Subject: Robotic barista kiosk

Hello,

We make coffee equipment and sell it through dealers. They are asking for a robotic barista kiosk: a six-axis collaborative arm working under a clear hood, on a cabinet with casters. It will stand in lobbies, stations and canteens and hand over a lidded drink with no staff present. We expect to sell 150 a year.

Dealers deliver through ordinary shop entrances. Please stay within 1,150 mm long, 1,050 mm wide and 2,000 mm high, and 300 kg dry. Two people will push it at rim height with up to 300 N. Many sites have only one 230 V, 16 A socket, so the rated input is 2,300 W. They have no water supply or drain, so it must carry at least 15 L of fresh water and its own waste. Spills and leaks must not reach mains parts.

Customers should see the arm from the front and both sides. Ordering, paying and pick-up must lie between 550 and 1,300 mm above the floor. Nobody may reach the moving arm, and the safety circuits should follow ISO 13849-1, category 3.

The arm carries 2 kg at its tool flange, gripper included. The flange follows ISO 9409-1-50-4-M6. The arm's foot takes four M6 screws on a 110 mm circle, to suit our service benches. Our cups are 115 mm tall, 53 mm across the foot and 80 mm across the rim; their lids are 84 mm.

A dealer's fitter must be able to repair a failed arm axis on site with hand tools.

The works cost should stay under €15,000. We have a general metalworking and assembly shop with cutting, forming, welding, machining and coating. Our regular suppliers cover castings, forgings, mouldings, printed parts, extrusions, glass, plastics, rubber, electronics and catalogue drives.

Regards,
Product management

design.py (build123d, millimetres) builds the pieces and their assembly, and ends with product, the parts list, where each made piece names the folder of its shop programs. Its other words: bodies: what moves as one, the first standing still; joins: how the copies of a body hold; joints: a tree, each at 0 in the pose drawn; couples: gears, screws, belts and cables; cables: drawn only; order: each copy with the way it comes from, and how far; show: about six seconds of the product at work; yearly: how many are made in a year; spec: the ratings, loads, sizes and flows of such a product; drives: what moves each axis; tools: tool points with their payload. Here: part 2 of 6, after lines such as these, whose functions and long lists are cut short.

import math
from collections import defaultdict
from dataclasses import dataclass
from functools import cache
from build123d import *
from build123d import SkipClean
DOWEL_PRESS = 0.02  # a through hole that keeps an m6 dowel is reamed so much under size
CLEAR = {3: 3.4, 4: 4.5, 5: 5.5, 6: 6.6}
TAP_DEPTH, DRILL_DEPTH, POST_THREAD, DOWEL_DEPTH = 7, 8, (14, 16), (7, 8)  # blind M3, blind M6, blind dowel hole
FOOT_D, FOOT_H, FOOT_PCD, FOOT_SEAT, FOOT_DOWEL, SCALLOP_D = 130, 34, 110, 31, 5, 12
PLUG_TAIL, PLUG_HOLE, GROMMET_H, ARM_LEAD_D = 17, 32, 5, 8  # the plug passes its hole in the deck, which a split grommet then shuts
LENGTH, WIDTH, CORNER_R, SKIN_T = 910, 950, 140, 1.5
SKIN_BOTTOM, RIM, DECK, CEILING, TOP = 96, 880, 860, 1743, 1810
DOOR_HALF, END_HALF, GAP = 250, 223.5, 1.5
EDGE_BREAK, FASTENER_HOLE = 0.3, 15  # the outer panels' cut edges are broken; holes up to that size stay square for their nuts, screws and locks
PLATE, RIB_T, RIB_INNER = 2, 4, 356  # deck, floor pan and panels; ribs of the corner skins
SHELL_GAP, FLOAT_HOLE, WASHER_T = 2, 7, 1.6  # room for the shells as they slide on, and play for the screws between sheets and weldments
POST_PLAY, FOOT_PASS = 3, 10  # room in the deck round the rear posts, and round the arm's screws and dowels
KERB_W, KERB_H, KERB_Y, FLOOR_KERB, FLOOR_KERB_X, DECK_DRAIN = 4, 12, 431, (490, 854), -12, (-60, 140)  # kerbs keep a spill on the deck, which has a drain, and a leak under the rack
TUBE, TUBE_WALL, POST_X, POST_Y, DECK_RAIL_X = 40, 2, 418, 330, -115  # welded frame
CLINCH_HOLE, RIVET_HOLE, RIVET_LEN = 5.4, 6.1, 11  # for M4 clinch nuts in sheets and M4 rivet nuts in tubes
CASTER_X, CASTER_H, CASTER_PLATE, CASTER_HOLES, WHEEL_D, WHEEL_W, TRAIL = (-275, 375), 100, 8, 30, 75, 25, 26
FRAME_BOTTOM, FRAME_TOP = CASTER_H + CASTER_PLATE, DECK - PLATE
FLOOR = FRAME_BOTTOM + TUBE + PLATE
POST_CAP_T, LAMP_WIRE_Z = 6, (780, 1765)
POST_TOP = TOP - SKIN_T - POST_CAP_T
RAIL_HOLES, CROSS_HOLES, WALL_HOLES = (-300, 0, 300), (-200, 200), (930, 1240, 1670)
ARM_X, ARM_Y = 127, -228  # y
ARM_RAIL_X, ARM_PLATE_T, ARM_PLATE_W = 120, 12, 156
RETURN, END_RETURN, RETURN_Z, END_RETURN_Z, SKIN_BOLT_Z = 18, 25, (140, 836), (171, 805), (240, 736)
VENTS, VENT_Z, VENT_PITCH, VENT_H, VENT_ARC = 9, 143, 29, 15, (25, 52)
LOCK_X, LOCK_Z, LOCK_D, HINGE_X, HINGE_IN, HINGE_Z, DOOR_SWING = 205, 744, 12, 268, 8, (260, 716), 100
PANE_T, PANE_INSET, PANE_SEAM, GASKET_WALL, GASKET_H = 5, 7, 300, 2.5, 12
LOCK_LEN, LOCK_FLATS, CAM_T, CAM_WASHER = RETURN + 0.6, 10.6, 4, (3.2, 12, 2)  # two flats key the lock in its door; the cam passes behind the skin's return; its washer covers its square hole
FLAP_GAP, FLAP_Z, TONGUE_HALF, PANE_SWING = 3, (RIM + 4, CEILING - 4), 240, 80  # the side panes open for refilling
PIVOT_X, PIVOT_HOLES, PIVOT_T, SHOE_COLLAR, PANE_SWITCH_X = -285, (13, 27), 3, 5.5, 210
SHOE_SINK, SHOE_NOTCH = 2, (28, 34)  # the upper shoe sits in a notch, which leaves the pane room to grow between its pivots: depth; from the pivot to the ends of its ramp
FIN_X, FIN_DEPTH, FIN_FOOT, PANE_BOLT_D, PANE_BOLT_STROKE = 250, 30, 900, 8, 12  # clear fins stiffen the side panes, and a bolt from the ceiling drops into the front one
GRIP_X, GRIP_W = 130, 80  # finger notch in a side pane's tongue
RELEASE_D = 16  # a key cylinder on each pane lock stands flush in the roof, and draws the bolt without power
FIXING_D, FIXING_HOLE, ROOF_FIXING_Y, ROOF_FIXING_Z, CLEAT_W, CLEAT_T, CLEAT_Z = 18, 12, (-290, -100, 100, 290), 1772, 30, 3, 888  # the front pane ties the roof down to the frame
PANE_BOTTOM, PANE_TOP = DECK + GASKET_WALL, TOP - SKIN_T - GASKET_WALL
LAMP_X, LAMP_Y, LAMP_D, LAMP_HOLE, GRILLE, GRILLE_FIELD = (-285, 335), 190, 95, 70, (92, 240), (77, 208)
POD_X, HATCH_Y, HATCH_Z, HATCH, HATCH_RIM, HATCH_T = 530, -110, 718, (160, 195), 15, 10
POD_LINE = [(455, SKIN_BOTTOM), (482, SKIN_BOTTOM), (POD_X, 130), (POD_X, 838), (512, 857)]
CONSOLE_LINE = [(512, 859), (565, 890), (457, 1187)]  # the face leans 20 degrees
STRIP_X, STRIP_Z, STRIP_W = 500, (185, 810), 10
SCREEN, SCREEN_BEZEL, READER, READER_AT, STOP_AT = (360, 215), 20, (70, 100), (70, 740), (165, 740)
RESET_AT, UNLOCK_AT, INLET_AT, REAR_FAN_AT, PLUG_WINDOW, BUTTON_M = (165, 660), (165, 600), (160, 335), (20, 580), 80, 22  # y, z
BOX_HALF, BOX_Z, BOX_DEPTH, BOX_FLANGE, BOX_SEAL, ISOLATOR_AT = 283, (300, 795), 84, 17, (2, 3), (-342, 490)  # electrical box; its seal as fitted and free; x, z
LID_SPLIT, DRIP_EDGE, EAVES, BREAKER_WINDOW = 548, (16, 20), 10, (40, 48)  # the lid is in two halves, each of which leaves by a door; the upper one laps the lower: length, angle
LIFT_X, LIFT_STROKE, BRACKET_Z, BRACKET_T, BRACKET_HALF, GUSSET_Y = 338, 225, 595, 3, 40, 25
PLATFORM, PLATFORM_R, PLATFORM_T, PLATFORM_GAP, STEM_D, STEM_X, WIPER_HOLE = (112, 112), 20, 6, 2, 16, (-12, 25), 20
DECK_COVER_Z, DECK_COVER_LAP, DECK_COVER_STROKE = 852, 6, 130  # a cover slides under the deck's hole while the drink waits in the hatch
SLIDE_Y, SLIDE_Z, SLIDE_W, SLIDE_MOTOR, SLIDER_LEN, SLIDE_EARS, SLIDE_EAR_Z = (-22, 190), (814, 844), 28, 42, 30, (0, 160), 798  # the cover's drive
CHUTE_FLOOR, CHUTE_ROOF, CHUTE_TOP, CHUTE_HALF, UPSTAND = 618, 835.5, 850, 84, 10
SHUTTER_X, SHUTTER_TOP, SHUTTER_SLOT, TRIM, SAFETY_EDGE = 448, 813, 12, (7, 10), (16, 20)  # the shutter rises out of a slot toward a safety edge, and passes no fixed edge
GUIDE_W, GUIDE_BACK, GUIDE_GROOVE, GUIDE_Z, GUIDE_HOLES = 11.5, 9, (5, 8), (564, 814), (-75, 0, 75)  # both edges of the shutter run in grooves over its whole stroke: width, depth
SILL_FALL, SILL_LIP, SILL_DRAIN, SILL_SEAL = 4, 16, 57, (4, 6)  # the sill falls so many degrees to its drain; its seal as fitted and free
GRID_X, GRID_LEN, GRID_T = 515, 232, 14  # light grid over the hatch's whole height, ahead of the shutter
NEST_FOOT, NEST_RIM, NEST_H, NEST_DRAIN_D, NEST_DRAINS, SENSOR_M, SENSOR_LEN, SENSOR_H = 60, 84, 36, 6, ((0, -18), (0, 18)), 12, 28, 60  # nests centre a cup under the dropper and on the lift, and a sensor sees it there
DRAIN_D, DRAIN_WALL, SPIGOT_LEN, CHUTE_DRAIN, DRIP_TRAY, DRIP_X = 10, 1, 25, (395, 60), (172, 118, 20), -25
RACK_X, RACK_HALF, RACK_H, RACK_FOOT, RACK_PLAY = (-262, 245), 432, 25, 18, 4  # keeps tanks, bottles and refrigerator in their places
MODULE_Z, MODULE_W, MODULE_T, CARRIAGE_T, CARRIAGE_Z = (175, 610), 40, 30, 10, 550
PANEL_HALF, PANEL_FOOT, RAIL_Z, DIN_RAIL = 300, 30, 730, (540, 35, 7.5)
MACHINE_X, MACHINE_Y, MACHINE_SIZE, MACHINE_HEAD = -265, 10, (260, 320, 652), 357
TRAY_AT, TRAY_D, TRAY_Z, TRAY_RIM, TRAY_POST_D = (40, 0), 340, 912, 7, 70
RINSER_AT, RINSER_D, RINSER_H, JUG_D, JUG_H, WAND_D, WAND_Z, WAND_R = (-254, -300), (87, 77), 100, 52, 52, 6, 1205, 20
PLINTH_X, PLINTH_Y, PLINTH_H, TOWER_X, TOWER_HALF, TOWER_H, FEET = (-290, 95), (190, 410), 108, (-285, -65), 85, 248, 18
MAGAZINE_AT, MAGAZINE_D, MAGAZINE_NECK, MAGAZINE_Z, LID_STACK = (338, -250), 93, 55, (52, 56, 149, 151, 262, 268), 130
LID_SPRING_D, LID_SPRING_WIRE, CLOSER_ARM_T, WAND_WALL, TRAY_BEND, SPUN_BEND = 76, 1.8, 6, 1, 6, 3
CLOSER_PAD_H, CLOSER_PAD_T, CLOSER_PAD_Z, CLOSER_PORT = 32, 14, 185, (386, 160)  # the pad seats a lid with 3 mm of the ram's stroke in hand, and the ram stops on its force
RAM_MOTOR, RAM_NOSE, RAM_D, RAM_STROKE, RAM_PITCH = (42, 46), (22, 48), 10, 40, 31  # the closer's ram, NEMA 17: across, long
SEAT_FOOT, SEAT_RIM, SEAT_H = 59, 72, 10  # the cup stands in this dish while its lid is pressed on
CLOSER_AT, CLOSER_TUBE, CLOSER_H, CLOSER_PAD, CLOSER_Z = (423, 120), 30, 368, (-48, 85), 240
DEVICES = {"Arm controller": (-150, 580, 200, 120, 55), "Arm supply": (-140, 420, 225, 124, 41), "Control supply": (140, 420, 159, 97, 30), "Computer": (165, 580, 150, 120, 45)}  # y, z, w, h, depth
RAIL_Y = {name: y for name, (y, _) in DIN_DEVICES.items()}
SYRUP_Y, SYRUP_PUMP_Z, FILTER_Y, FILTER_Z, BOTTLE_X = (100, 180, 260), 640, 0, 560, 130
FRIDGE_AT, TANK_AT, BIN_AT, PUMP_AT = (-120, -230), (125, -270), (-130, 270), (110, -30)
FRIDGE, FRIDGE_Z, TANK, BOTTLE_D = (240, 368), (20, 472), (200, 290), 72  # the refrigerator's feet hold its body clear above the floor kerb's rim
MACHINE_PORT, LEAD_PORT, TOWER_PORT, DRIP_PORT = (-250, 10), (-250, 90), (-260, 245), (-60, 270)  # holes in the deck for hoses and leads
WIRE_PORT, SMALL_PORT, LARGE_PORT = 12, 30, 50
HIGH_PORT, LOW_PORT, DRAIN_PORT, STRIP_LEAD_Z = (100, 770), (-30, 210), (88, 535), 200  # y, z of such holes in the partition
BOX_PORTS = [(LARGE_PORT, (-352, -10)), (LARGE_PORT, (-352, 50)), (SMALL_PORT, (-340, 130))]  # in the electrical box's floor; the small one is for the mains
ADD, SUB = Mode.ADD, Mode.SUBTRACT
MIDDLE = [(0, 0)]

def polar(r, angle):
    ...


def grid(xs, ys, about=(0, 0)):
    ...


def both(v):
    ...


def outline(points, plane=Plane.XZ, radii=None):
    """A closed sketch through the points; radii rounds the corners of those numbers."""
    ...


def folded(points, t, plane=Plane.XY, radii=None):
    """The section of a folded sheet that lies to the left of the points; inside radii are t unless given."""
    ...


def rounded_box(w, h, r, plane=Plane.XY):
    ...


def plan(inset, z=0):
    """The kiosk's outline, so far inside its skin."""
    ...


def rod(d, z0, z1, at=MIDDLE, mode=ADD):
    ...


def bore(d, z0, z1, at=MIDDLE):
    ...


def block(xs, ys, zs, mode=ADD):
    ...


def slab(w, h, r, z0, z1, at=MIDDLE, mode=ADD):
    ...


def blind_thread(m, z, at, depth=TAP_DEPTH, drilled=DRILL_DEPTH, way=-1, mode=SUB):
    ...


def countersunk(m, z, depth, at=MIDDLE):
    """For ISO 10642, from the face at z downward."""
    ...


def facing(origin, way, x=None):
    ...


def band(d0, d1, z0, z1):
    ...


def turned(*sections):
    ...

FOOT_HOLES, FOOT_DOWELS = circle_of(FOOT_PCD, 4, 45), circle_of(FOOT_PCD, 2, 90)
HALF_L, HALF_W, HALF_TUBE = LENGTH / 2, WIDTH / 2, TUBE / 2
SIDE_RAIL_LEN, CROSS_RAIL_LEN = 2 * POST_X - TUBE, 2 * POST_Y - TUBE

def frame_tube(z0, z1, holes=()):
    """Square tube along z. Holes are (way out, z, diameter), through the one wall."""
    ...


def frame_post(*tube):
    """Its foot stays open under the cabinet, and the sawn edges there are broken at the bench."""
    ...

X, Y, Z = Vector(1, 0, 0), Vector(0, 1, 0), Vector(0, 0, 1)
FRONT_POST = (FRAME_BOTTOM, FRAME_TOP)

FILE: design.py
REAR_POST = (FRAME_BOTTOM, POST_TOP, [*((way, z, RIVET_HOLE) for z in WALL_HOLES for way in both(Y)), *((X, z, WIRE_PORT) for z in LAMP_WIRE_Z)])
SIDE_RAIL = (*both(SIDE_RAIL_LEN / 2), [(Y, z, RIVET_HOLE) for z in RAIL_HOLES])
CROSS_RAIL = (*both(CROSS_RAIL_LEN / 2), [(way, z, RIVET_HOLE) for z in CROSS_HOLES for way in (X, Y)])
ARM_RAIL = (*both(CROSS_RAIL_LEN / 2), [(X, z, RIVET_HOLE) for z in CROSS_HOLES])


@cache
def make_front_post():
    return frame_post(*FRONT_POST)


@cache
def make_rear_post():
    return frame_post(*REAR_POST)


@cache
def make_side_rail():
    return frame_tube(*SIDE_RAIL)


@cache
def make_cross_rail():
    return frame_tube(*CROSS_RAIL)


@cache
def make_arm_rail():
    return frame_tube(*ARM_RAIL)


CASTER_BOLTS = grid(both(CASTER_HOLES), both(CASTER_HOLES))


@cache
def make_caster_plate():
    with BuildPart() as part:
        slab(90, 90, 6, 0, CASTER_PLATE)
        bore(6, 0, CASTER_PLATE, CASTER_BOLTS)
    return part.part


@cache
def make_post_cap():
    with BuildPart() as part:
        slab(TUBE - 1, TUBE - 1, 4, 0, POST_CAP_T)
        bore(6, 0, POST_CAP_T)
    return part.part


def arm_plate_blank():
    with BuildPart() as part:
        slab(2 * ARM_RAIL_X + HALF_TUBE, ARM_PLATE_W, 6, -ARM_PLATE_T, 0)
    return part.part


@cache
def make_arm_plate():
    with BuildPart() as part:
        add(arm_plate_blank())
        bore(6, 0, -ARM_PLATE_T, FOOT_HOLES)
        bore(FOOT_DOWEL - DOWEL_PRESS, 0, -ARM_PLATE_T, FOOT_DOWELS)
    return part.part


# ---------------------------------------------------------------- floor, deck and inner panels
RIB_HOLES, LOW_RIB_HOLES = [(305, 440), (375, 400)], [(280, 405), (345, 420)]  # for screws from the deck above and into the floor pan from below
RIB_SCREWS, LOW_RIB_SCREWS = ([(sx * x, sy * y) for sx in both(1) for sy in both(1) for x, y in holes] for holes in (RIB_HOLES, LOW_RIB_HOLES))
FLOOR_SCREWS = grid(RAIL_HOLES, both(POST_Y)) + grid([0], [CROSS_HOLES[1]])
DECK_SCREWS = grid(RAIL_HOLES, both(POST_Y)) + grid((*both(POST_X), DECK_RAIL_X), CROSS_HOLES)
PIVOT_Y, PANE_SWITCH_Y = HALF_W - PANE_INSET - PANE_T / 2, HALF_W - PANE_INSET - PANE_T - 14
PIVOT_SCREWS = [(PIVOT_X, side * (PIVOT_Y - v)) for side in both(1) for v in PIVOT_HOLES]
PANE_SWITCH_AT, SWITCH_HOLES = grid([PANE_SWITCH_X], both(PANE_SWITCH_Y)), grid(both(17), [0])
PANE_SWITCH_SCREWS = [(x + u, y) for x, y in PANE_SWITCH_AT for u, _ in SWITCH_HOLES]
PANEL_X, PARTITION_X = -POST_X + HALF_TUBE, ARM_X + ARM_RAIL_X + HALF_TUBE
FOOT_SCREWS = grid([PANEL_X + 18, PARTITION_X - 16], both(PANEL_HALF - 40))
PUMP_SCREWS = grid(both(30), both(38), PUMP_AT)
MACHINE_SCREWS = grid((-25, 100), both(135), (MACHINE_X, MACHINE_Y))
PLINTH_SCREWS = grid((PLINTH_X[0] + 40, PLINTH_X[1] - 40), (PLINTH_Y[0] - FEET / 2 - 2, PLINTH_Y[1] + FEET / 2 + 2))
TOWER_Y = sum(PLINTH_Y) / 2
TOWER_SCREWS = grid((TOWER_X[0] + 25, TOWER_X[1] - 25), both(TOWER_HALF + FEET / 2 + 2), (0, TOWER_Y))
CLOSER_SCREWS, SEAT_AT = grid([-38], both(20), CLOSER_AT), (CLOSER_AT[0] + CLOSER_PAD[0], CLOSER_AT[1] + CLOSER_PAD[1])
DECK_NUTS = [*PLINTH_SCREWS, *CLOSER_SCREWS, SEAT_AT]
DOOR_SWITCH_AT = [(150, side * (HALF_W - 17)) for side in both(1)]
RACK_SCREWS = grid((RACK_X[0] + 60, RACK_X[1] - 60), both(RACK_HALF + 11))
DECK_PORTS = [(LARGE_PORT, MACHINE_PORT), (SMALL_PORT, LEAD_PORT), (LARGE_PORT, TOWER_PORT), (SMALL_PORT, DRIP_PORT)]
ARM_PORT, CLEAT_SCREWS = (195, -105), grid([POST_X], CROSS_HOLES)


@cache
def make_floor_pan():
    with BuildPart() as part:
        extrude(plan(SKIN_T + 1.5), -PLATE)
        block(both(SIDE_RAIL_LEN / 2 - 2), both(HALF_W - RETURN - 5), both(5), Mode.INTERSECT)
        bore(FLOAT_HOLE, 0, -PLATE, FLOOR_SCREWS)
        bore(CLINCH_HOLE, 0, -PLATE, FOOT_SCREWS + PUMP_SCREWS + RACK_SCREWS + LOW_RIB_SCREWS)
    return part.part


@cache
def make_floor_kerb():
    with BuildPart() as part:  # round the tanks, pump and refrigerator
        slab(*FLOOR_KERB, 16, 0, KERB_H, [(FLOOR_KERB_X, 0)])
        slab(*(size - 2 * KERB_W for size in FLOOR_KERB), 16 - KERB_W, 0, KERB_H, [(FLOOR_KERB_X, 0)], SUB)
    return part.part


@cache
def make_tank_rack():
    (x0, x1), inner, under_top, bend = RACK_X, RACK_HALF - SKIN_T, RACK_H - SKIN_T, 2 * SKIN_T + 1
    with BuildPart() as part:
        extrude(folded([(-RACK_HALF - RACK_FOOT, 0), (-inner, 0), (-inner, under_top), (inner, under_top), (inner, 0), (RACK_HALF + RACK_FOOT, 0)], SKIN_T, Plane.YZ.offset(x0 + bend)), x1 - x0 - 2 * bend)
        for end in ([(x0 + bend, RACK_H), (x0, RACK_H), (x0, 5)], [(x1, 5), (x1, RACK_H), (x1 - bend, RACK_H)]):
            extrude(folded(end, SKIN_T, Plane.XZ), RACK_HALF - bend - 1, both=True)
        slab(*(size + RACK_PLAY for size in FRIDGE), 8, under_top, RACK_H, [FRIDGE_AT], SUB)
        slab(*(size + RACK_PLAY for size in TANK), 25, under_top, RACK_H, [TANK_AT, BIN_AT], SUB)
        slab(150, 100, 8, under_top, RACK_H, [PUMP_AT], SUB)
        bore(BOTTLE_D + RACK_PLAY / 2, under_top, RACK_H, grid([BOTTLE_X], SYRUP_Y))
        bore(CLEAR[4], 0, SKIN_T, RACK_SCREWS)
    return part.part


@cache
def make_deck():
    arm = lambda points: [(ARM_X + x, ARM_Y + y) for x, y in points]
    with BuildPart() as part:
        extrude(plan(SKIN_T + SHELL_GAP), -PLATE)
        slab(TUBE + 2 * POST_PLAY, TUBE + 2 * POST_PLAY, 4, -PLATE, 0, grid([-POST_X], both(POST_Y)), SUB)
        bore(CLEAR[4], 0, -PLATE, PANE_SWITCH_SCREWS)
        bore(FLOAT_HOLE, 0, -PLATE, DECK_SCREWS + RIB_SCREWS + PIVOT_SCREWS)
        bore(CLINCH_HOLE, 0, -PLATE, DECK_NUTS)
        bore(CLEAR[6], 0, -PLATE, [TRAY_AT, MAGAZINE_AT, *MACHINE_SCREWS])
        bore(FOOT_PASS, 0, -PLATE, arm(FOOT_HOLES + FOOT_DOWELS))
        bore(WIRE_PORT, 0, -PLATE, [CLOSER_PORT, *PANE_SWITCH_AT])
        bore(PLUG_HOLE, 0, -PLATE, [ARM_PORT])
        bore(DRAIN_D + 0.1, 0, -PLATE, [DECK_DRAIN])
        for d, at in DECK_PORTS:
            bore(d, 0, -PLATE, [at])
        bore(DRAIN_D + 4, 0, -PLATE, [RINSER_AT])
        slab(*(size + 2 * PLATFORM_GAP for size in PLATFORM), PLATFORM_R + PLATFORM_GAP, -PLATE, 0, [(LIFT_X, HATCH_Y)], SUB)
    return part.part


@cache
def make_deck_kerb():
    with BuildPart() as part:  # along a door, from one pane channel to the other
        extrude(plan(PANE_INSET + PANE_T + GASKET_WALL), KERB_H)
        block(both(HALF_L), (KERB_Y - KERB_W / 2, KERB_Y + KERB_W / 2), (0, KERB_H), Mode.INTERSECT)
    return part.part


@cache
def make_post_seal():
    with BuildPart() as part:
        slab(TUBE + 2 * POST_PLAY, TUBE + 2 * POST_PLAY, 4, -PLATE, 0)
        slab(TUBE, TUBE, 2 * TUBE_WALL, -PLATE, 0, mode=SUB)
    return part.part


PANEL_FRAME = facing((PANEL_X + PLATE, 0, 0), X, Y)  # x across, y up, z out of the panel
PARTITION_FRAME = facing((PARTITION_X, 0, 0), -X, -Y)
ISOLATOR_FRAME = facing((ISOLATOR_AT[0], BOX_HALF, ISOLATOR_AT[1]), Y, X)
PANEL_TOP, PARTITION_TOP = FRAME_TOP - 5, FRAME_TOP - ARM_PLATE_T - 5
PANEL_SCREWS, PARTITION_SCREWS = grid(CROSS_HOLES, [FRAME_TOP - HALF_TUBE]), grid(CROSS_HOLES, [FRAME_TOP - ARM_PLATE_T - HALF_TUBE])
DIN_SCREWS = grid(both(DIN_RAIL[0] / 2 - 10), [RAIL_Z])
EARTH_AT, POST_EARTH_Z, DECK_EARTH, POD_EARTH = (245, 665), 230, (-350, 280), (150, 300)
MODULE_SCREWS = grid(both(MODULE_W / 2 + 7), (MODULE_Z[0] + 100, MODULE_Z[1] - 15), (-HATCH_Y, 0))
CHUTE_SCREWS = grid(both(50), (CHUTE_FLOOR + 32, CHUTE_TOP - 80), (-HATCH_Y, 0))
SLIDE_SCREWS = [(-y, SLIDE_EAR_Z) for y in SLIDE_EARS]
LIFT_SENSOR = [(-HATCH_Y, DECK - LIFT_STROKE + SENSOR_H)]
PARTITION_PORTS = [(d, (-y, z)) for d, (y, z) in ((LARGE_PORT, HIGH_PORT), (SMALL_PORT, LOW_PORT), (LARGE_PORT, DRAIN_PORT))]
BOX_BACK, BOX_FRONT = PANEL_X + PLATE, PANEL_X + PLATE + BOX_DEPTH
BOX_SCREWS, LOWER_LID_SCREWS, UPPER_LID_SCREWS = (grid(both(BOX_HALF + 9), zs) for zs in ((BOX_Z[0] + 60, BOX_Z[1] - 25), (BOX_Z[0] + 100, LID_SPLIT - 25), (LID_SPLIT + 30, BOX_Z[1] - 65)))
BOX_LID_SCREWS, BOX_TOP_SCREWS = LOWER_LID_SCREWS + UPPER_LID_SCREWS, grid(both(20), [0])
BOX_SIDES = [facing((BOX_BACK + BOX_DEPTH / 2, side * BOX_HALF, BOX_Z[1] - 10), Y * side, X) for side in both(1)]


def ears(x, y, w):
    return grid(both(w / 2 + 8), [y], (x, 0))


SYRUP_SCREWS = [p for y in SYRUP_Y for p in ears(-y, SYRUP_PUMP_Z, 42)]
FILTER_SCREWS = ears(-FILTER_Y, FILTER_Z, 80)
FAN_SCREWS = grid(both(35.75), both(35.75))
REAR_FAN_SCREWS = grid(both(35.75), both(35.75), REAR_FAN_AT)
PANEL_NUTS = [p for y, z, w, _, _ in DEVICES.values() for p in ears(y, z, w)] + DIN_SCREWS + [EARTH_AT] + BOX_SCREWS + REAR_FAN_SCREWS


def air_slots(frame, t):
    """Seven slots, too narrow for a finger, from the frame's face down through the sheet."""
    for x in range(-27, 28, 9):
        extrude(rounded_box(5, 54, 2.4, Plane(frame * Pos(x, 0))), -t, mode=SUB)


def standing_panel(top, screws, nuts, holes=()):
    with BuildPart() as part:
        extrude(folded([(FLOOR, PANEL_FOOT), (FLOOR, -PLATE), (top, -PLATE)], PLATE, Plane.YZ), PANEL_HALF, both=True)
        bore(FLOAT_HOLE, 0, -PLATE, screws)
        bore(CLINCH_HOLE, 0, -PLATE, nuts)
        for d, at in holes:
            bore(d, 0, -PLATE, [at])
        with Locations(facing((0, FLOOR, 16), Y, X)):
            bore(CLEAR[4], 0, PLATE, grid(both(PANEL_HALF - 40), [0]))
    return part.part


@cache
def make_electrical_panel():
    with BuildPart() as part:
        add(standing_panel(PANEL_TOP, PANEL_SCREWS, PANEL_NUTS, [(BUTTON_M + 0.4, INLET_AT)]))
        air_slots(Pos(*REAR_FAN_AT), PLATE)
    return part.part


@cache
def make_box_wall():
    (low, high), inner, outer, bend = BOX_Z, BOX_HALF - SKIN_T, BOX_HALF + BOX_FLANGE, 2 * SKIN_T + 1
    back, front = [(BOX_BACK, outer), (BOX_BACK, inner), (BOX_BACK + bend, inner)], [(BOX_FRONT - bend, inner), (BOX_FRONT, inner), (BOX_FRONT, outer)]
    with BuildPart() as part:  # with its lid it parts all 230 V terminals from the tanks and hoses
        extrude(folded([(-BOX_HALF, high), (-BOX_HALF, low), (BOX_HALF, low), (BOX_HALF, high)], SKIN_T, Plane.YZ.offset(BOX_BACK)), BOX_DEPTH)
        for side in both(1):
            for flange, screws_at in ((back, BOX_SCREWS), (front, BOX_LID_SCREWS)):
                fold_return([(x, side * y) for x, y in flange][::side], (screws_at[0][1] - 15, screws_at[-1][1] + 15))
        with Locations(PANEL_FRAME):
            bore(CLEAR[5], 0, SKIN_T, BOX_SCREWS)
            bore(CLINCH_HOLE, BOX_DEPTH - SKIN_T, BOX_DEPTH, BOX_LID_SCREWS)
        with Locations(*BOX_SIDES):
            bore(CLINCH_HOLE, 0, -SKIN_T, BOX_TOP_SCREWS)
        with Locations(ISOLATOR_FRAME):
            bore(BUTTON_M + 0.4, 0, -SKIN_T)
        for d, at in BOX_PORTS:
            bore(d, low, low + SKIN_T, [at])
        for y in (-210, -130, 220):
            air_slots(Pos(BOX_BACK + BOX_DEPTH / 2, y, low + SKIN_T) * Rot(0, 0, 90), SKIN_T)
    return part.part


BOX_TOP = BOX_Z[1] + 2 + SKIN_T
WINDOW_FRAME = PANEL_FRAME * Pos(RAIL_Y["Leakage breaker"], RAIL_Z, BOX_DEPTH + SKIN_T)


@cache
def make_box_top():
    front, back, side, low = BOX_FRONT + EAVES + 2 * SKIN_T, BOX_BACK + BOX_SEAL[0] + SKIN_T, BOX_HALF + SKIN_T, BOX_Z[1] - 20
    with BuildPart() as part:  # it sheds drips ahead of the lid, and stays on when that comes off
        extrude(folded([(front, BOX_TOP - 12), (front, BOX_TOP), (back, BOX_TOP), (back, BOX_TOP + 18)], SKIN_T, Plane.XZ), side - 2 * SKIN_T - 1, both=True)
        extrude(folded([(side, low), (side, BOX_TOP), (-side, BOX_TOP), (-side, low)], SKIN_T, Plane.YZ.offset(BOX_BACK + 6)), BOX_DEPTH - 8)
        with Locations(*BOX_SIDES):
            bore(CLEAR[5], 0, SKIN_T, BOX_TOP_SCREWS)
    return part.part


@cache
def make_box_lid():
    front, knee, (down, out) = BOX_FRONT + SKIN_T, LID_SPLIT + 6, polar(*DRIP_EDGE)
    with BuildPart() as part:
        extrude(folded([(front + out, knee - down), (front, knee), (front, BOX_Z[1])], SKIN_T, Plane.XZ), BOX_HALF + BOX_FLANGE, both=True)
        with Locations(PANEL_FRAME):
            bore(CLEAR[5], BOX_DEPTH, BOX_DEPTH + SKIN_T, UPPER_LID_SCREWS)
        extrude(rounded_box(*BREAKER_WINDOW, 2, Plane(WINDOW_FRAME)), -SKIN_T, mode=SUB)
    return part.part


@cache
def make_lower_box_lid():
    with BuildPart() as part:
        slab(2 * (BOX_HALF + BOX_FLANGE), LID_SPLIT - BOX_Z[0], 3, 0, SKIN_T, [(0, (LID_SPLIT + BOX_Z[0]) / 2)])
        bore(CLEAR[5], 0, SKIN_T, LOWER_LID_SCREWS)
    return part.part


@cache
def make_breaker_window():
    w, h = BREAKER_WINDOW
    with BuildPart() as part:  # the breaker is tested and reset through it from the left door; its flap is drawn shut
        slab(w + 12, h + 12, 4, 0, 5)
        slab(w - 0.2, h - 0.2, 2, -SKIN_T - 2, 0)
        slab(w + 0.8, h / 2, 1, -SKIN_T - 1, -SKIN_T)
        slab(w - 3, h - 3, 1, -SKIN_T - 2, 3.5, mode=SUB)
    return part.part


@cache
def make_box_seal():
    back = BOX_BACK + BOX_SEAL[0]
    with BuildPart() as part:
        block((back - BOX_SEAL[1], back), both(BOX_HALF - 3), (BOX_TOP + 5, BOX_TOP + 15))
    return part.part


@cache
def make_partition():
    return standing_panel(PARTITION_TOP, PARTITION_SCREWS, MODULE_SCREWS + CHUTE_SCREWS + SLIDE_SCREWS + SYRUP_SCREWS + FILTER_SCREWS, [*PARTITION_PORTS, (SENSOR_M + 1, *LIFT_SENSOR)])


# ---------------------------------------------------------------- skins and doors
def edges_broken(blank):
    """An outer panel with its cut edges broken on both sides."""
    with BuildPart() as part:
        add(blank)
        sides = [face for face in part.faces() if 2 * face.area > SKIN_T * sum(edge.length for edge in face.edges())]
        rims = [edge for face in sides for wire in face.wires() if wire.length > math.pi * FASTENER_HOLE for edge in wire.edges()]
        chamfer([edge for edge in rims if rims.count(edge) == 1], EDGE_BREAK)
    return part.part


def corner_skin(door_return):
    seam, end, bend = DOOR_HALF + GAP, END_HALF + GAP, 2 * SKIN_T + 1
    with BuildPart() as part:
        extrude(folded([(HALF_L, end), (HALF_L, HALF_W), (seam, HALF_W)], SKIN_T, Plane.XY.offset(SKIN_BOTTOM), {1: CORNER_R - SKIN_T}), RIM - SKIN_BOTTOM)
        fold_return([(HALF_L - END_RETURN, end), (HALF_L, end), (HALF_L, end + bend)], END_RETURN_Z)
        if door_return:
            fold_return([(seam + bend, HALF_W), (seam, HALF_W), (seam, HALF_W - RETURN)], RETURN_Z)
        with Locations(*[facing((HALF_L - END_RETURN + 9, end, z), Y) for z in SKIN_BOLT_Z]):
            bore(CLINCH_HOLE, 0, SKIN_T)  # for clinch nuts
    return part.part


def fold_return(points, heights):
    """A return along part of a sheet's edge, with a relief slot at each end."""
    xs, ys = [p[0] for p in points], [p[1] for p in points]
    block((min(xs), max(xs)), (min(ys), max(ys)), (heights[0] - 2, heights[1] + 2), SUB)
    extrude(folded(points, SKIN_T, Plane.XY.offset(heights[0])), heights[1] - heights[0])


@cache
def make_front_skin():
    return edges_broken(corner_skin(True))


def corner_sector(start, end, z0, z1):
    """The room round a corner skin between two angles and two heights."""
    centre = (HALF_L - CORNER_R, HALF_W - CORNER_R, 0)
    plane = Plane(centre, x_dir=(*polar(1, 90 - end), 0), z_dir=(*polar(1, -end), 0))
    with BuildPart() as part:
        revolve(outline(band(2 * CORNER_R - 8, 2 * CORNER_R + 4, z0, z1), plane), Axis(centre, Z), end - start)
    return part.part


@cache
def rear_skin_blank():
    with BuildPart() as part:
        add(corner_skin(False))
        for z in range(VENT_Z, VENT_Z + VENTS * VENT_PITCH, VENT_PITCH):
            add(corner_sector(*VENT_ARC, z - VENT_H / 2, z + VENT_H / 2), mode=SUB)
    return part.part


@cache
def make_rear_skin_right():
    skin, bars = edges_broken(rear_skin_blank()), corner_sector(VENT_ARC[0] + 2, VENT_ARC[1] - 2, 0, TOP)
    with SkipClean(), BuildPart() as part:  # one sheet; the bars between the vents keep rolled faces of their own
        add([skin - bars, skin & bars], clean=False)
    return part.part


@cache
def make_rear_skin_left():
    with BuildPart() as part:
        add(make_rear_skin_right().mirror(Plane.XZ), clean=False)
    return part.part

@cache
def make_skin_rib():
    with BuildPart() as part:
        extrude(plan(SKIN_T), RIB_T)
        block((HINGE_X - 6, HALF_L - 12), (RIB_INNER, HALF_W), (0, RIB_T), Mode.INTERSECT)
        bore(70, 0, RIB_T, [(HALF_L - CORNER_R + polar(CORNER_R + 12, 52)[0], HALF_W - CORNER_R + polar(CORNER_R + 12, 52)[1])])
        bore(4, 0, RIB_T, RIB_HOLES + [(-PIVOT_X, PIVOT_Y - v) for v in PIVOT_HOLES])
        bore(FLOAT_HOLE, 0, RIB_T, LOW_RIB_HOLES)
    return part.part


def double_d(play, plane):
    """The section of a cam lock's body."""
    with BuildSketch(plane) as sketch:
        Circle((LOCK_D + play) / 2)
        Rectangle(LOCK_FLATS + play, 2 * LOCK_D, mode=Mode.INTERSECT)
    return sketch.sketch


@cache
def door_blank():
    edge, bend = DOOR_HALF - GAP, 2 * SKIN_T + 1
    with BuildPart() as part:
        block(both(edge), (-HALF_W, SKIN_T - HALF_W), (SKIN_BOTTOM, RIM))
        fold_return([(edge - bend, -HALF_W), (edge, -HALF_W), (edge, RETURN - HALF_W)], RETURN_Z)
        fold_return([(-edge, RETURN - HALF_W), (-edge, -HALF_W), (bend - edge, -HALF_W)], RETURN_Z)
        extrude(double_d(0.2, Plane((LOCK_X, -HALF_W, LOCK_Z), X, Y)), SKIN_T, mode=SUB)
    return part.part


@cache
def make_door_right():
    return edges_broken(door_blank())


@cache
def make_door_left():
    with BuildPart() as part:
        add(make_door_right())
        mirror(about=Plane.XZ, mode=Mode.REPLACE)
    return part.part


@cache
def make_door_stiffener():
    with BuildPart() as part:
        extrude(folded([(-40, 0), (-18.5, 0), (-18.5, 16), (18.5, 16), (18.5, 0), (40, 0)], SKIN_T), 205, both=True)
    return part.part


@cache
def rear_panel_blank():
    bend = 2 * SKIN_T + 1
    with BuildPart() as part:
        block((HALF_L - SKIN_T, HALF_L), both(END_HALF), (SKIN_BOTTOM, RIM))
        fold_return([(HALF_L, END_HALF + GAP - bend - 1), (HALF_L, END_HALF + GAP), (HALF_L - END_RETURN, END_HALF + GAP)], END_RETURN_Z)
        fold_return([(HALF_L - END_RETURN, -END_HALF - GAP), (HALF_L, -END_HALF - GAP), (HALF_L, bend + 1 - END_HALF - GAP)], END_RETURN_Z)
        with Locations(*[facing((HALF_L - END_RETURN + 9, 0, z), Y) for z in SKIN_BOLT_Z]):
            bore(CLEAR[5], *both(HALF_W))
        with Locations(facing((HALF_L, 0, 0), X, Y)):
            bore(PLUG_WINDOW, 0, -SKIN_T, [(-INLET_AT[0], INLET_AT[1])])  # the mains plug reaches the electrical panel through it
        air_slots(facing((HALF_L, -REAR_FAN_AT[0], REAR_FAN_AT[1]), X, Y), SKIN_T)
    return part.part


@cache
def make_rear_panel():
    return edges_broken(rear_panel_blank())


# ---------------------------------------------------------------- pod and console
POD_FRAME = facing((POD_X, 0, 0), X, Y)
SLOPE = Vector(CONSOLE_LINE[2][0] - CONSOLE_LINE[1][0], 0, CONSOLE_LINE[2][1] - CONSOLE_LINE[1][1])
SCREEN_FRAME = facing(Vector(CONSOLE_LINE[1][0], 0, CONSOLE_LINE[1][1]) + SLOPE / 2, Y.cross(SLOPE), Y)
SCREEN_SCREWS = grid(both(SCREEN[0] / 2 + 11), both(SCREEN[1] / 2 - 15))
READER_SCREWS = grid([0], both(READER[1] / 2 + 11), READER_AT)


@cache
def cheek_blank():
    tongue = [(HALF_L, END_RETURN_Z[1]), (HALF_L - END_RETURN, END_RETURN_Z[1]), (HALF_L - END_RETURN, END_RETURN_Z[0]), (HALF_L, END_RETURN_Z[0])]
    with BuildPart() as part:
        extrude(outline([*POD_LINE[:-1], (512, 858), *CONSOLE_LINE[1:], (HALF_L, CONSOLE_LINE[2][1]), *tongue], radii={1: 3, 2: 3, 3: 3, 5: 3}), SKIN_T / 2, both=True)
        with Locations(facing((0, 0, 0), -Y, X)):
            bore(CLEAR[5], *both(SKIN_T), grid([HALF_L - END_RETURN + 9], SKIN_BOLT_Z))
            bore(5, *both(SKIN_T), [(STRIP_X, STRIP_LEAD_Z)])  # for the light strip's lead
    return part.part


@cache
def make_cheek():
    return edges_broken(cheek_blank())


@cache
def pod_face_blank():
    with BuildPart() as part:
        extrude(folded(POD_LINE, SKIN_T, Plane.XZ), END_HALF, both=True)
        with Locations(POD_FRAME):
            bore(BUTTON_M + 0.4, 0, -SKIN_T, [STOP_AT, RESET_AT, UNLOCK_AT])
            bore(CLINCH_HOLE, 0, -SKIN_T, READER_SCREWS)
        extrude(rounded_box(*HATCH, 12, Plane(POD_FRAME * Pos(HATCH_Y, HATCH_Z))), -SKIN_T, mode=SUB)
        extrude(rounded_box(*READER, 3, Plane(POD_FRAME * Pos(*READER_AT))), -SKIN_T, mode=SUB)
    return part.part


@cache
def make_pod_face():
    return edges_broken(pod_face_blank())


@cache
def console_face_blank():
    with BuildPart() as part:
        extrude(folded(CONSOLE_LINE, SKIN_T, Plane.XZ), END_HALF, both=True)
        extrude(rounded_box(*SCREEN, 3, Plane(SCREEN_FRAME)), -SKIN_T, mode=SUB)
        with Locations(SCREEN_FRAME):
            bore(CLINCH_HOLE, 0, -SKIN_T, SCREEN_SCREWS)
    return part.part


@cache
def make_console_face():
    return edges_broken(console_face_blank())


@cache
def make_console_back():
    with BuildPart() as part:
        block((HALF_L, HALF_L + SKIN_T), both(END_HALF), (CHUTE_ROOF + 10, CONSOLE_LINE[2][1] - 4))
    return part.part


@cache
def make_hatch_frame():
    with BuildPart() as part:
        slab(HATCH[0] + 2 * HATCH_RIM, HATCH[1] + 2 * HATCH_RIM, 20, 0, HATCH_T)
        slab(*HATCH, 12, 0, HATCH_T, mode=SUB)
    return part.part


# ---------------------------------------------------------------- cup lift
CHUTE_BACK, CHUTE_FRONT, CHUTE_INNER = PARTITION_X + PLATE, POD_X - SKIN_T - 2, CHUTE_HALF - SKIN_T
CARRIAGE_X, SHUTTER_HALF, EDGE_Z = CHUTE_BACK + MODULE_T + CARRIAGE_T, CHUTE_INNER - GUIDE_BACK - 1.5, CHUTE_ROOF - SAFETY_EDGE[1] / 2
GUIDE_H, GUIDE_LEN, GUIDE_SCREWS = GUIDE_BACK + GUIDE_GROOVE[1], GUIDE_Z[1] - GUIDE_Z[0], grid(GUIDE_HOLES, [0])
TRIM_HALF = CHUTE_INNER - GUIDE_H - 2
SILL_FRONT, SILL_TOP = POD_X - 2 * SKIN_T - SILL_SEAL[0], HATCH_Z - HATCH[1] / 2 - 0.5
SILL_FRAME = Pos(SILL_FRONT, CHUTE_DRAIN[1], SILL_TOP - SKIN_T) * Rot(0, -SILL_FALL, 0) * Pos(-SILL_DRAIN, 0, SKIN_T)  # at the mouth of its drain
CARRIAGE_SCREWS = grid(both(12), both(17), (0, CARRIAGE_Z))
GRID_HOLES = grid([0], both(GRID_LEN / 2 - 8))
STEMS, STEM_AXES = grid(STEM_X, [0]), grid(STEM_X, [0], (LIFT_X, 0))
STEM_LEN = DECK - PLATFORM_T - BRACKET_Z - BRACKET_T
SLIDE_X, SLIDER_Y = CHUTE_BACK + SLIDE_W / 2, SLIDE_Y[1] - SLIDE_MOTOR - 20
SLIDER_SCREWS = grid([SLIDE_X + 2], both(10), (0, SLIDER_Y))


@cache
def make_chute_floor():
    front = SHUTTER_X - SHUTTER_SLOT / 2
    with BuildPart() as part:  # a pan that drains to the waste tank
        extrude(folded([(CHUTE_BACK, CHUTE_TOP), (CHUTE_BACK, CHUTE_FLOOR), (front, CHUTE_FLOOR), (front, CHUTE_FLOOR + UPSTAND)], SKIN_T, Plane.XZ), CHUTE_INNER, both=True)
        bore(WIPER_HOLE, CHUTE_FLOOR, CHUTE_FLOOR + SKIN_T, STEM_AXES)
        bore(DRAIN_D + 0.2, CHUTE_FLOOR, CHUTE_FLOOR + SKIN_T, [CHUTE_DRAIN])
        with Locations(facing((CHUTE_BACK, -HATCH_Y, 0), -X, -Y)):
            bore(CLEAR[5], 0, -SKIN_T, CHUTE_SCREWS)
            bore(SENSOR_M + 0.2, 0, -SKIN_T, LIFT_SENSOR)
    return part.part


@cache
def make_chute_sill():
    back, high = SHUTTER_X + SHUTTER_SLOT / 2, SILL_TOP - SKIN_T
    low = high - (SILL_FRONT - back) * math.tan(math.radians(SILL_FALL))
    with BuildPart() as part:  # a second pan, which falls away from the hatch; its lip carries the seal against the pod's face
        extrude(folded([(back, CHUTE_FLOOR + UPSTAND), (back, low), (SILL_FRONT, high), (SILL_FRONT, high - SILL_LIP)], SKIN_T, Plane.XZ), CHUTE_INNER, both=True)
        with Locations(SILL_FRAME):
            bore(DRAIN_D + 0.2, 1, -SKIN_T - 1)
    return part.part


@cache
def make_sill_seal():
    with BuildPart() as part:
        block((SILL_FRONT + SKIN_T, SILL_FRONT + SKIN_T + SILL_SEAL[1]), both(CHUTE_INNER), (SILL_TOP - SILL_LIP + 1, SILL_TOP))
    return part.part


@cache
def make_chute_roof():
    with BuildPart() as part:
        block((POST_X + HALF_TUBE + 2, CHUTE_FRONT), both(CHUTE_INNER), (CHUTE_ROOF, CHUTE_ROOF + SKIN_T))
    return part.part


@cache
def make_chute_side():
    low, roof, rail, (behind, ahead) = HATCH_Z - GRID_LEN / 2 - 2, CHUTE_ROOF + SKIN_T, FRAME_TOP - TUBE - 2, (POST_X + v for v in both(HALF_TUBE + 2))
    edge = [(CHUTE_BACK, low), (CHUTE_FRONT, low), (CHUTE_FRONT, roof), (ahead, roof), (ahead, rail), (behind, rail), (behind, CHUTE_TOP), (CHUTE_BACK, CHUTE_TOP)]
    with BuildPart() as part:  # it reaches up to the deck's cover, so that no hand passes it
        extrude(outline(edge, radii=dict.fromkeys(range(len(edge)), 2)), SKIN_T / 2, both=True)
        with Locations(facing((GRID_X, 0, HATCH_Z), -Y, X)):
            bore(CLEAR[4], *both(SKIN_T), GRID_HOLES)
            bore(7, *both(SKIN_T), [(SHUTTER_X - GRID_X, EDGE_Z - HATCH_Z)])  # for the safety edge's lead
        with Locations(facing((SHUTTER_X, 0, sum(GUIDE_Z) / 2), Y, Z)):
            bore(CLEAR[4], *both(SKIN_T), GUIDE_SCREWS)
        extrude(rounded_box(6, HATCH[1] + 2, 2.9, Plane((GRID_X, 0, HATCH_Z), X, -Y)), SKIN_T, both=True, mode=SUB)  # the light grid's window
    return part.part


@cache
def make_chute_drain():
    return turned(band(DRAIN_D - 2 * DRAIN_WALL, DRAIN_D, -SPIGOT_LEN, 0))


@cache
def make_shutter_guide():
    with BuildPart() as part:
        block(both(GUIDE_LEN / 2), both(GUIDE_W / 2), (0, GUIDE_H))
        block(both(GUIDE_LEN / 2), both(GUIDE_GROOVE[0] / 2), (GUIDE_BACK, GUIDE_H), SUB)
        bore(4, 0, GUIDE_BACK, GUIDE_SCREWS)
    return part.part


@cache
def make_lift_bracket():
    back, front, wide = CARRIAGE_X + BRACKET_T, SHUTTER_X + BRACKET_T / 2, SHUTTER_X - 24
    with BuildPart() as part:  # its front leg shuts the hatch while the platform is up
        extrude(folded([(back, CARRIAGE_Z - 25), (back, BRACKET_Z), (front, BRACKET_Z), (front, SHUTTER_TOP - 3)], BRACKET_T, Plane.XZ), SHUTTER_HALF, both=True)
        slab(400, 100, 6, CARRIAGE_Z - 25, BRACKET_Z + BRACKET_T, grid([wide - 200], both(BRACKET_HALF + 50)), SUB)
        for side in both(1):  # the bend passes between the guides
            block((wide - 10, front), (side * TRIM_HALF, side * SHUTTER_HALF), (BRACKET_Z, BRACKET_Z + 20), SUB)
        bore(CLEAR[6], BRACKET_Z, BRACKET_Z + BRACKET_T, STEM_AXES)
        with Locations(facing((CARRIAGE_X, 0, 0), X, Y)):
            bore(CLEAR[4], 0, BRACKET_T, CARRIAGE_SCREWS)
    return part.part


@cache
def make_lift_gusset():
    x, z = CARRIAGE_X + BRACKET_T, BRACKET_Z
    with BuildPart() as part:
        extrude(outline([(x, CARRIAGE_Z - 23), (x, z, 4), (SHUTTER_X - 10, z), (SHUTTER_X - 10, z - 10), (x + 10, CARRIAGE_Z - 23)], radii={3: 5, 4: 5}), PLATE / 2, both=True)
    return part.part


@cache
def make_shutter_trim():
    half, high = TRIM[0] / 2, TRIM[1]
    with BuildPart() as part:
        extrude(outline([(-half, -high), (half, -high), (half, 0), (-half, 0)], radii={2: half - 0.1, 3: half - 0.1}), TRIM_HALF, both=True)
        block(both(BRACKET_T / 2), both(TRIM_HALF), (-high, -3), SUB)
    return part.part


@cache
def make_safety_edge():
    half, high = SAFETY_EDGE[0] / 2, SAFETY_EDGE[1]
    with BuildPart() as part:
        extrude(outline([(-half, -high), (half, -high), (half, 0), (-half, 0)], radii={0: 6, 1: 6}), CHUTE_INNER - 0.5, both=True)
    return part.part


@cache
def make_light_grid():
    with BuildPart() as part:
        slab(20, GRID_LEN, 3, 0, GRID_T)
        bore(4, 0, 10, GRID_HOLES)
    return part.part


@cache
def make_rod_wiper():
    r, rod_r = WIPER_HOLE / 2, STEM_D / 2
    return turned([(rod_r + 0.05, 4), (r + 3, 1), (r + 3, 0), (r - 0.05, 0), (r - 0.05, -SKIN_T), (r + 0.6, -SKIN_T), (r - 0.5, -SKIN_T - 2.5), (rod_r + 0.6, -SKIN_T - 2.5), (rod_r + 0.6, 3)])


@cache
def make_lift_stem():
    with BuildPart() as part:
        rod(STEM_D, 0, STEM_LEN)
        blind_thread(6, 0, MIDDLE, *POST_THREAD, 1)
        blind_thread(6, STEM_LEN, MIDDLE, *POST_THREAD)
    return part.part


def lift_platform_blank():
    with BuildPart() as part:
        slab(*PLATFORM, PLATFORM_R, -PLATFORM_T, 0)
    return part.part


@cache
def make_lift_platform():
    with BuildPart() as part:
        add(lift_platform_blank())
        countersunk(6, 0, PLATFORM_T, STEMS)
        bore(NEST_DRAIN_D, 0, -PLATFORM_T, NEST_DRAINS)
        bore(4, 0, -PLATFORM_T)
    return part.part


@cache
def make_deck_cover():
    back, front, nose, tail = CHUTE_BACK + 4, POST_X - HALF_TUBE - 1, HATCH_Y + PLATFORM[1] / 2 + PLATFORM_GAP + DECK_COVER_LAP, SLIDER_Y + SLIDER_LEN / 2 + 2
    with BuildPart() as part:
        slab(front - back, tail - nose, 5, DECK_COVER_Z, DECK_COVER_Z + PLATE, [((back + front) / 2, (nose + tail) / 2)])
        bore(CLEAR[4], DECK_COVER_Z, DECK_COVER_Z + PLATE, SLIDER_SCREWS)
    return part.part


@cache
def make_cover_slide():
    with BuildPart() as part:
        block((CHUTE_BACK, CHUTE_BACK + SLIDE_W), SLIDE_Y, SLIDE_Z)
        block((SLIDE_X - 6, SLIDE_X + 6), (SLIDE_Y[0] + 4, SLIDE_Y[1] - SLIDE_MOTOR - 4), (SLIDE_Z[1] - 12, SLIDE_Z[1]), SUB)
        for y in SLIDE_EARS:
            block((CHUTE_BACK, CHUTE_BACK + 4), (y - 8, y + 8), (SLIDE_EAR_Z - 8, SLIDE_Z[0]))
        with Locations(PARTITION_FRAME):
            bore(CLEAR[4], -PLATE, -PLATE - 4, SLIDE_SCREWS)
    return part.part


@cache
def make_cover_carriage():
    ys = [SLIDER_Y + v for v in both(SLIDER_LEN / 2)]
    with BuildPart() as part:
        block((CHUTE_BACK + 2, CHUTE_BACK + SLIDE_W), ys, (SLIDE_Z[1] + 0.05, DECK_COVER_Z))
        block((SLIDE_X - 5.95, SLIDE_X + 5.95), ys, (SLIDE_Z[1] - 11.95, SLIDE_Z[1] + 1))
        bore(4, SLIDE_Z[1], DECK_COVER_Z, SLIDER_SCREWS)
    return part.part


@cache
def make_lift_module():
    with BuildPart() as part:
        block(both(MODULE_W / 2), (MODULE_Z[0] + 80, MODULE_Z[1]), (0, MODULE_T))
        block(both(6), (MODULE_Z[0] + 105, MODULE_Z[1] - 25), (MODULE_T - 12, MODULE_T), SUB)
        slab(42, 80, 4, 0, 42, [(0, MODULE_Z[0] + 40)])
        for y in (MODULE_Z[0] + 100, MODULE_Z[1] - 15):
            slab(MODULE_W + 28, 16, 3, 0, 4, [(0, y)])
        bore(CLEAR[4], 0, 4, [(x + HATCH_Y, y) for x, y in MODULE_SCREWS])
    return part.part


@cache
def make_lift_carriage():
    with BuildPart() as part:
        block(both(MODULE_W / 2), (CARRIAGE_Z - 30, CARRIAGE_Z + 30), (MODULE_T + 0.05, MODULE_T + CARRIAGE_T))
        block(both(5.95), (CARRIAGE_Z - 30, CARRIAGE_Z + 30), (MODULE_T - 11.95, MODULE_T + 1))
        bore(4, MODULE_T + 1, MODULE_T + CARRIAGE_T, CARRIAGE_SCREWS)
    return part.part


# ---------------------------------------------------------------- hood and roof
PANE_X, PANE_Y, PANE_R = HALF_L - PANE_INSET, HALF_W - PANE_INSET, CORNER_R - PANE_INSET - PANE_T
WALL_HALF = POST_Y - HALF_TUBE
FIXING_T = PANE_INSET - SKIN_T
ROOF_FIXINGS, CLEAT_FIXINGS = grid(ROOF_FIXING_Y, [ROOF_FIXING_Z]), grid(CROSS_HOLES, [CLEAT_Z])  # y, z


def pane(points):
    with BuildPart() as part:
        extrude(folded(points, PANE_T, Plane.XY, {k: PANE_R for k in range(len(points))}), (PANE_TOP - PANE_BOTTOM) / 2, both=True)
    return part.part


@cache
def make_side_pane():
    half, (low, high), tongue, (near, far) = PANE_SEAM - FLAP_GAP, FLAP_Z, DECK + 3, (GRIP_X + v for v in both(GRIP_W / 2))
    edge = [(-half, low), (-TONGUE_HALF, low), (-TONGUE_HALF, tongue), (near, tongue), (near, RIM - 1), (far, RIM - 1), (far, tongue), (TONGUE_HALF, tongue), (TONGUE_HALF, low), (half, low), (half, high),
            (PIVOT_X + SHOE_NOTCH[1], high), (PIVOT_X + SHOE_NOTCH[0], high - SHOE_SINK), (-half, high - SHOE_SINK)]
    with BuildPart() as part:  # its tongue reaches down behind the cabinet's door, whose lock so holds both
        extrude(outline(edge, radii=dict.fromkeys([*range(1, 9), 11, 12], 5)), PANE_T / 2, both=True)
    return part.part


@cache
def make_pane_fin():
    top, notch, (near, far) = FLAP_Z[1], FLAP_Z[1] - PANE_BOLT_STROKE, (FIN_DEPTH / 2 + v for v in both(PANE_BOLT_D / 2 + 1))
    edge = [(0, FIN_FOOT), (FIN_DEPTH, FIN_FOOT), (FIN_DEPTH, top), (far, top), (far, notch), (near, notch), (near, top), (0, top)]
    with BuildPart() as part:
        extrude(outline(edge, radii={1: 15, 2: 2, 3: 2, 4: 2, 5: 2, 6: 2}), PANE_T / 2, both=True)
    return part.part


@cache
def make_corner_pane():
    return pane([(PANE_X, WALL_HALF + 2), (PANE_X, PANE_Y), (PANE_SEAM, PANE_Y)])


@cache
def make_front_pane():
    with BuildPart() as part:
        add(pane([(PANE_SEAM, -PANE_Y), (PANE_X, -PANE_Y), (PANE_X, PANE_Y), (PANE_SEAM, PANE_Y)]))
        with Locations(facing((PANE_X, 0, -(PANE_BOTTOM + PANE_TOP) / 2), X, Y)):
            bore(FIXING_HOLE, 0, -PANE_T, ROOF_FIXINGS + CLEAT_FIXINGS)
    return part.part


@cache
def make_pane_fixing():
    r = FIXING_HOLE / 2  # its rubber bush lets the pane grow
    return turned([(2, FIXING_T), (FIXING_D / 2, FIXING_T, 2), (FIXING_D / 2, 0), (r, 0), (r, -PANE_T), (r + 0.6, -PANE_T), (r - 0.5, -PANE_T - 0.8), (2, -PANE_T - 0.8)])


@cache
def make_pane_cleat():
    face = PANE_X - PANE_T - FIXING_T - POST_X
    with BuildPart() as part:
        extrude(folded([(-10, 0), (face, 0), (face, CLEAT_Z - DECK + 10)], CLEAT_T, Plane.XZ), CLEAT_W / 2, both=True)
        bore(FLOAT_HOLE, 0, CLEAT_T)
        with Locations(facing((face, 0, CLEAT_Z - DECK), X)):
            bore(FLOAT_HOLE, 0, -CLEAT_T)
    return part.part


@cache
def make_pane_channel():
    with BuildPart() as part:
        extrude(plan(PANE_INSET - GASKET_WALL), GASKET_H)
        extrude(plan(PANE_INSET, GASKET_WALL), GASKET_H, mode=SUB)
        extrude(plan(PANE_INSET + PANE_T), GASKET_H)
        extrude(plan(PANE_INSET + PANE_T + GASKET_WALL), GASKET_H, mode=SUB)
        block((PANE_SEAM, HALF_L), both(HALF_W), (0, GASKET_H), Mode.INTERSECT)
    return part.part


@cache
def make_rear_wall():
    bend, x = 2 * SKIN_T + 1, PANE_X - 1.5
    with BuildPart() as part:
        block((x - SKIN_T, x), both(WALL_HALF), (PANE_BOTTOM, PANE_TOP))
        fold_return([(x, WALL_HALF - bend), (x, WALL_HALF), (POST_X - 12, WALL_HALF)], (RIM, CEILING - 5))
        fold_return([(POST_X - 12, -WALL_HALF), (x, -WALL_HALF), (x, bend - WALL_HALF)], (RIM, CEILING - 5))
        with Locations(*[facing((POST_X, 0, z), Y) for z in WALL_HOLES]):
            bore(CLEAR[5], *both(HALF_W))
    return part.part


HANGERS = grid((-370, 250), both(380)) + grid([-150], both(430))
HANGER_LEN = TOP - SKIN_T - CEILING - PLATE
PANE_LOCK_AT, PANE_LOCK_HOLES = grid([FIN_X], both(PANE_Y - PANE_T - FIN_DEPTH / 2)), grid(both(15), [0])
PANE_LOCK_SCREWS = [(x + u, y) for x, y in PANE_LOCK_AT for u, _ in PANE_LOCK_HOLES]
GRILLE_HOLES = grid([0], both(GRILLE[1] / 2 - 8))
GRILLE_SCREWS, FAN_NUTS = ([(x + u, v) for x in LAMP_X for u, v in holes] for holes in (GRILLE_HOLES, FAN_SCREWS))


@cache
def roof_rim_blank():
    with BuildPart() as part:
        extrude(folded([(HALF_L, 0), (HALF_L, HALF_W), (-HALF_L, HALF_W), (-HALF_L, 0)], SKIN_T, Plane.XY.offset(CEILING), {1: CORNER_R - SKIN_T, 2: CORNER_R - SKIN_T}), TOP - CEILING)
        with Locations(facing((0, 0, 0), X, Y)):  # for the front pane's fixings; at both ends, so that both halves are alike
            bore(CLEAR[5], *both(LENGTH), [at for at in ROOF_FIXINGS if at[0] > 0])
    return part.part


@cache
def make_roof_rim():
    return edges_broken(roof_rim_blank())


@cache
def roof_top_blank():
    with BuildPart() as part:
        extrude(plan(SKIN_T), -SKIN_T)
        bore(CLEAR[4], 0, -SKIN_T, HANGERS)
        bore(7, 0, -SKIN_T, grid([-POST_X], both(POST_Y)))
        bore(RELEASE_D + 3, 0, -SKIN_T, PANE_LOCK_AT)
        slab(160, 6, 2.9, -SKIN_T, 0, grid([-200], range(-70, 71, 20)), SUB)
    return part.part


@cache
def make_roof_top():
    return edges_broken(roof_top_blank())


@cache
def make_ceiling():
    with BuildPart() as part:
        extrude(plan(PANE_INSET + PANE_T + 1), PLATE)
        slab(TUBE + 24, TUBE + 4, 3, 0, PLATE, grid([-POST_X - 10], both(POST_Y)), SUB)
        bore(LAMP_HOLE, 0, PLATE, grid(LAMP_X, both(LAMP_Y)))
        bore(CLEAR[4], 0, PLATE, HANGERS + PIVOT_SCREWS + PANE_LOCK_SCREWS)
        bore(PANE_BOLT_D + 2, 0, PLATE, PANE_LOCK_AT)
        slab(12, 12, 3, 0, PLATE, grid([PIVOT_X], both(PIVOT_Y)), SUB)
        bore(76, 0, PLATE, grid(LAMP_X, [0]))
        bore(CLINCH_HOLE, 0, PLATE, GRILLE_SCREWS + FAN_NUTS)
    return part.part


@cache
def make_grille():
    with BuildPart() as part:
        slab(*GRILLE, 5, -SKIN_T * 2, 0)
        slab(5, GRILLE[1] - 40, 2.4, -SKIN_T * 2, 0, grid(range(-24, 25, 8), [0]), SUB)
        bore(CLEAR[4], 0, -SKIN_T * 2, GRILLE_HOLES)
        bore(8.5, 0, -SKIN_T * 2, FAN_SCREWS)  # room for the fan's nuts
    return part.part


@cache
def make_grille_frame():
    with BuildPart() as part:
        slab(*GRILLE, 5, -SKIN_T, 0)
        slab(*GRILLE_FIELD, 2, -SKIN_T, 0, mode=SUB)
        bore(CLEAR[4], 0, -SKIN_T, GRILLE_HOLES)
    return part.part


# ---------------------------------------------------------------- stations on the deck
def spun(points, t, radius):
    """A spun cup: points run along its outside, from the middle to the rim."""
    with BuildPart() as part:
        revolve(folded(points, t, Plane.XZ, {1: radius}), Axis.Z)
    return part.part


TRAY_LINE, TRAY_T = [(CLEAR[6] / 2, 0), (TRAY_D / 2 - 12, 0), (TRAY_D / 2, TRAY_RIM)], 2.5
RINSER_LINE, JUG_LINE, SPUN_T = [(DRAIN_D / 2 + 0.1, 0), (RINSER_D[1] / 2, 0), (RINSER_D[0] / 2, RINSER_H)], [(DRAIN_D / 2 + 0.1, 0), (JUG_D / 2 - 0.5, 0), (JUG_D / 2, JUG_H)], 1
NEST_LINE, RINSER_DRAIN = [(CLEAR[4] / 2, 0), (NEST_FOOT / 2, 0), (NEST_RIM / 2, NEST_H)], (-SPIGOT_LEN - 5, RINSER_H + SPUN_T)
SEAT_LINE, RAM_HOLES = [(CLEAR[4] / 2, 0), (SEAT_FOOT / 2, 0), (SEAT_RIM / 2, SEAT_H)], grid(both(RAM_PITCH / 2), both(RAM_PITCH / 2))


@cache
def make_tray():
    return spun(TRAY_LINE, TRAY_T, TRAY_BEND)


@cache
def make_jug_stand():
    return spun(RINSER_LINE, SPUN_T, SPUN_BEND)


@cache
def make_jug():
    return spun(JUG_LINE, SPUN_T, SPUN_BEND)


@cache
def make_rinser_drain():
    return turned(band(DRAIN_D - 2 * DRAIN_WALL, DRAIN_D, *RINSER_DRAIN))


@cache
def make_cup_nest():
    with BuildPart() as part:
        add(spun(NEST_LINE, SPUN_T, SPUN_BEND))
        bore(NEST_DRAIN_D, 0, SPUN_T, NEST_DRAINS)
    return part.part


@cache
def make_tray_post():
    with BuildPart() as part:
        rod(TRAY_POST_D, 0, TRAY_Z - DECK)
        blind_thread(6, 0, MIDDLE, *POST_THREAD, 1)
        blind_thread(6, TRAY_Z - DECK, MIDDLE, *POST_THREAD)
    return part.part


WAND_IN = 15
WAND_REACH, WAND_DROP = MACHINE_Y - MACHINE_SIZE[1] / 2 - RINSER_AT[1], WAND_Z - DECK - RINSER_H - JUG_H - 4


@cache
def make_steam_wand():
    with BuildPart() as part:
        with BuildLine() as path:
            FilletPolyline((0, WAND_IN, 0), (0, -WAND_REACH, 0), (0, -WAND_REACH, -WAND_DROP), radius=WAND_R)
        with BuildSketch(Plane.XZ.offset(-WAND_IN)):
            Circle(WAND_D / 2)
            Circle(WAND_D / 2 - WAND_WALL, mode=SUB)
        sweep(path=path.wire())
    return part.part
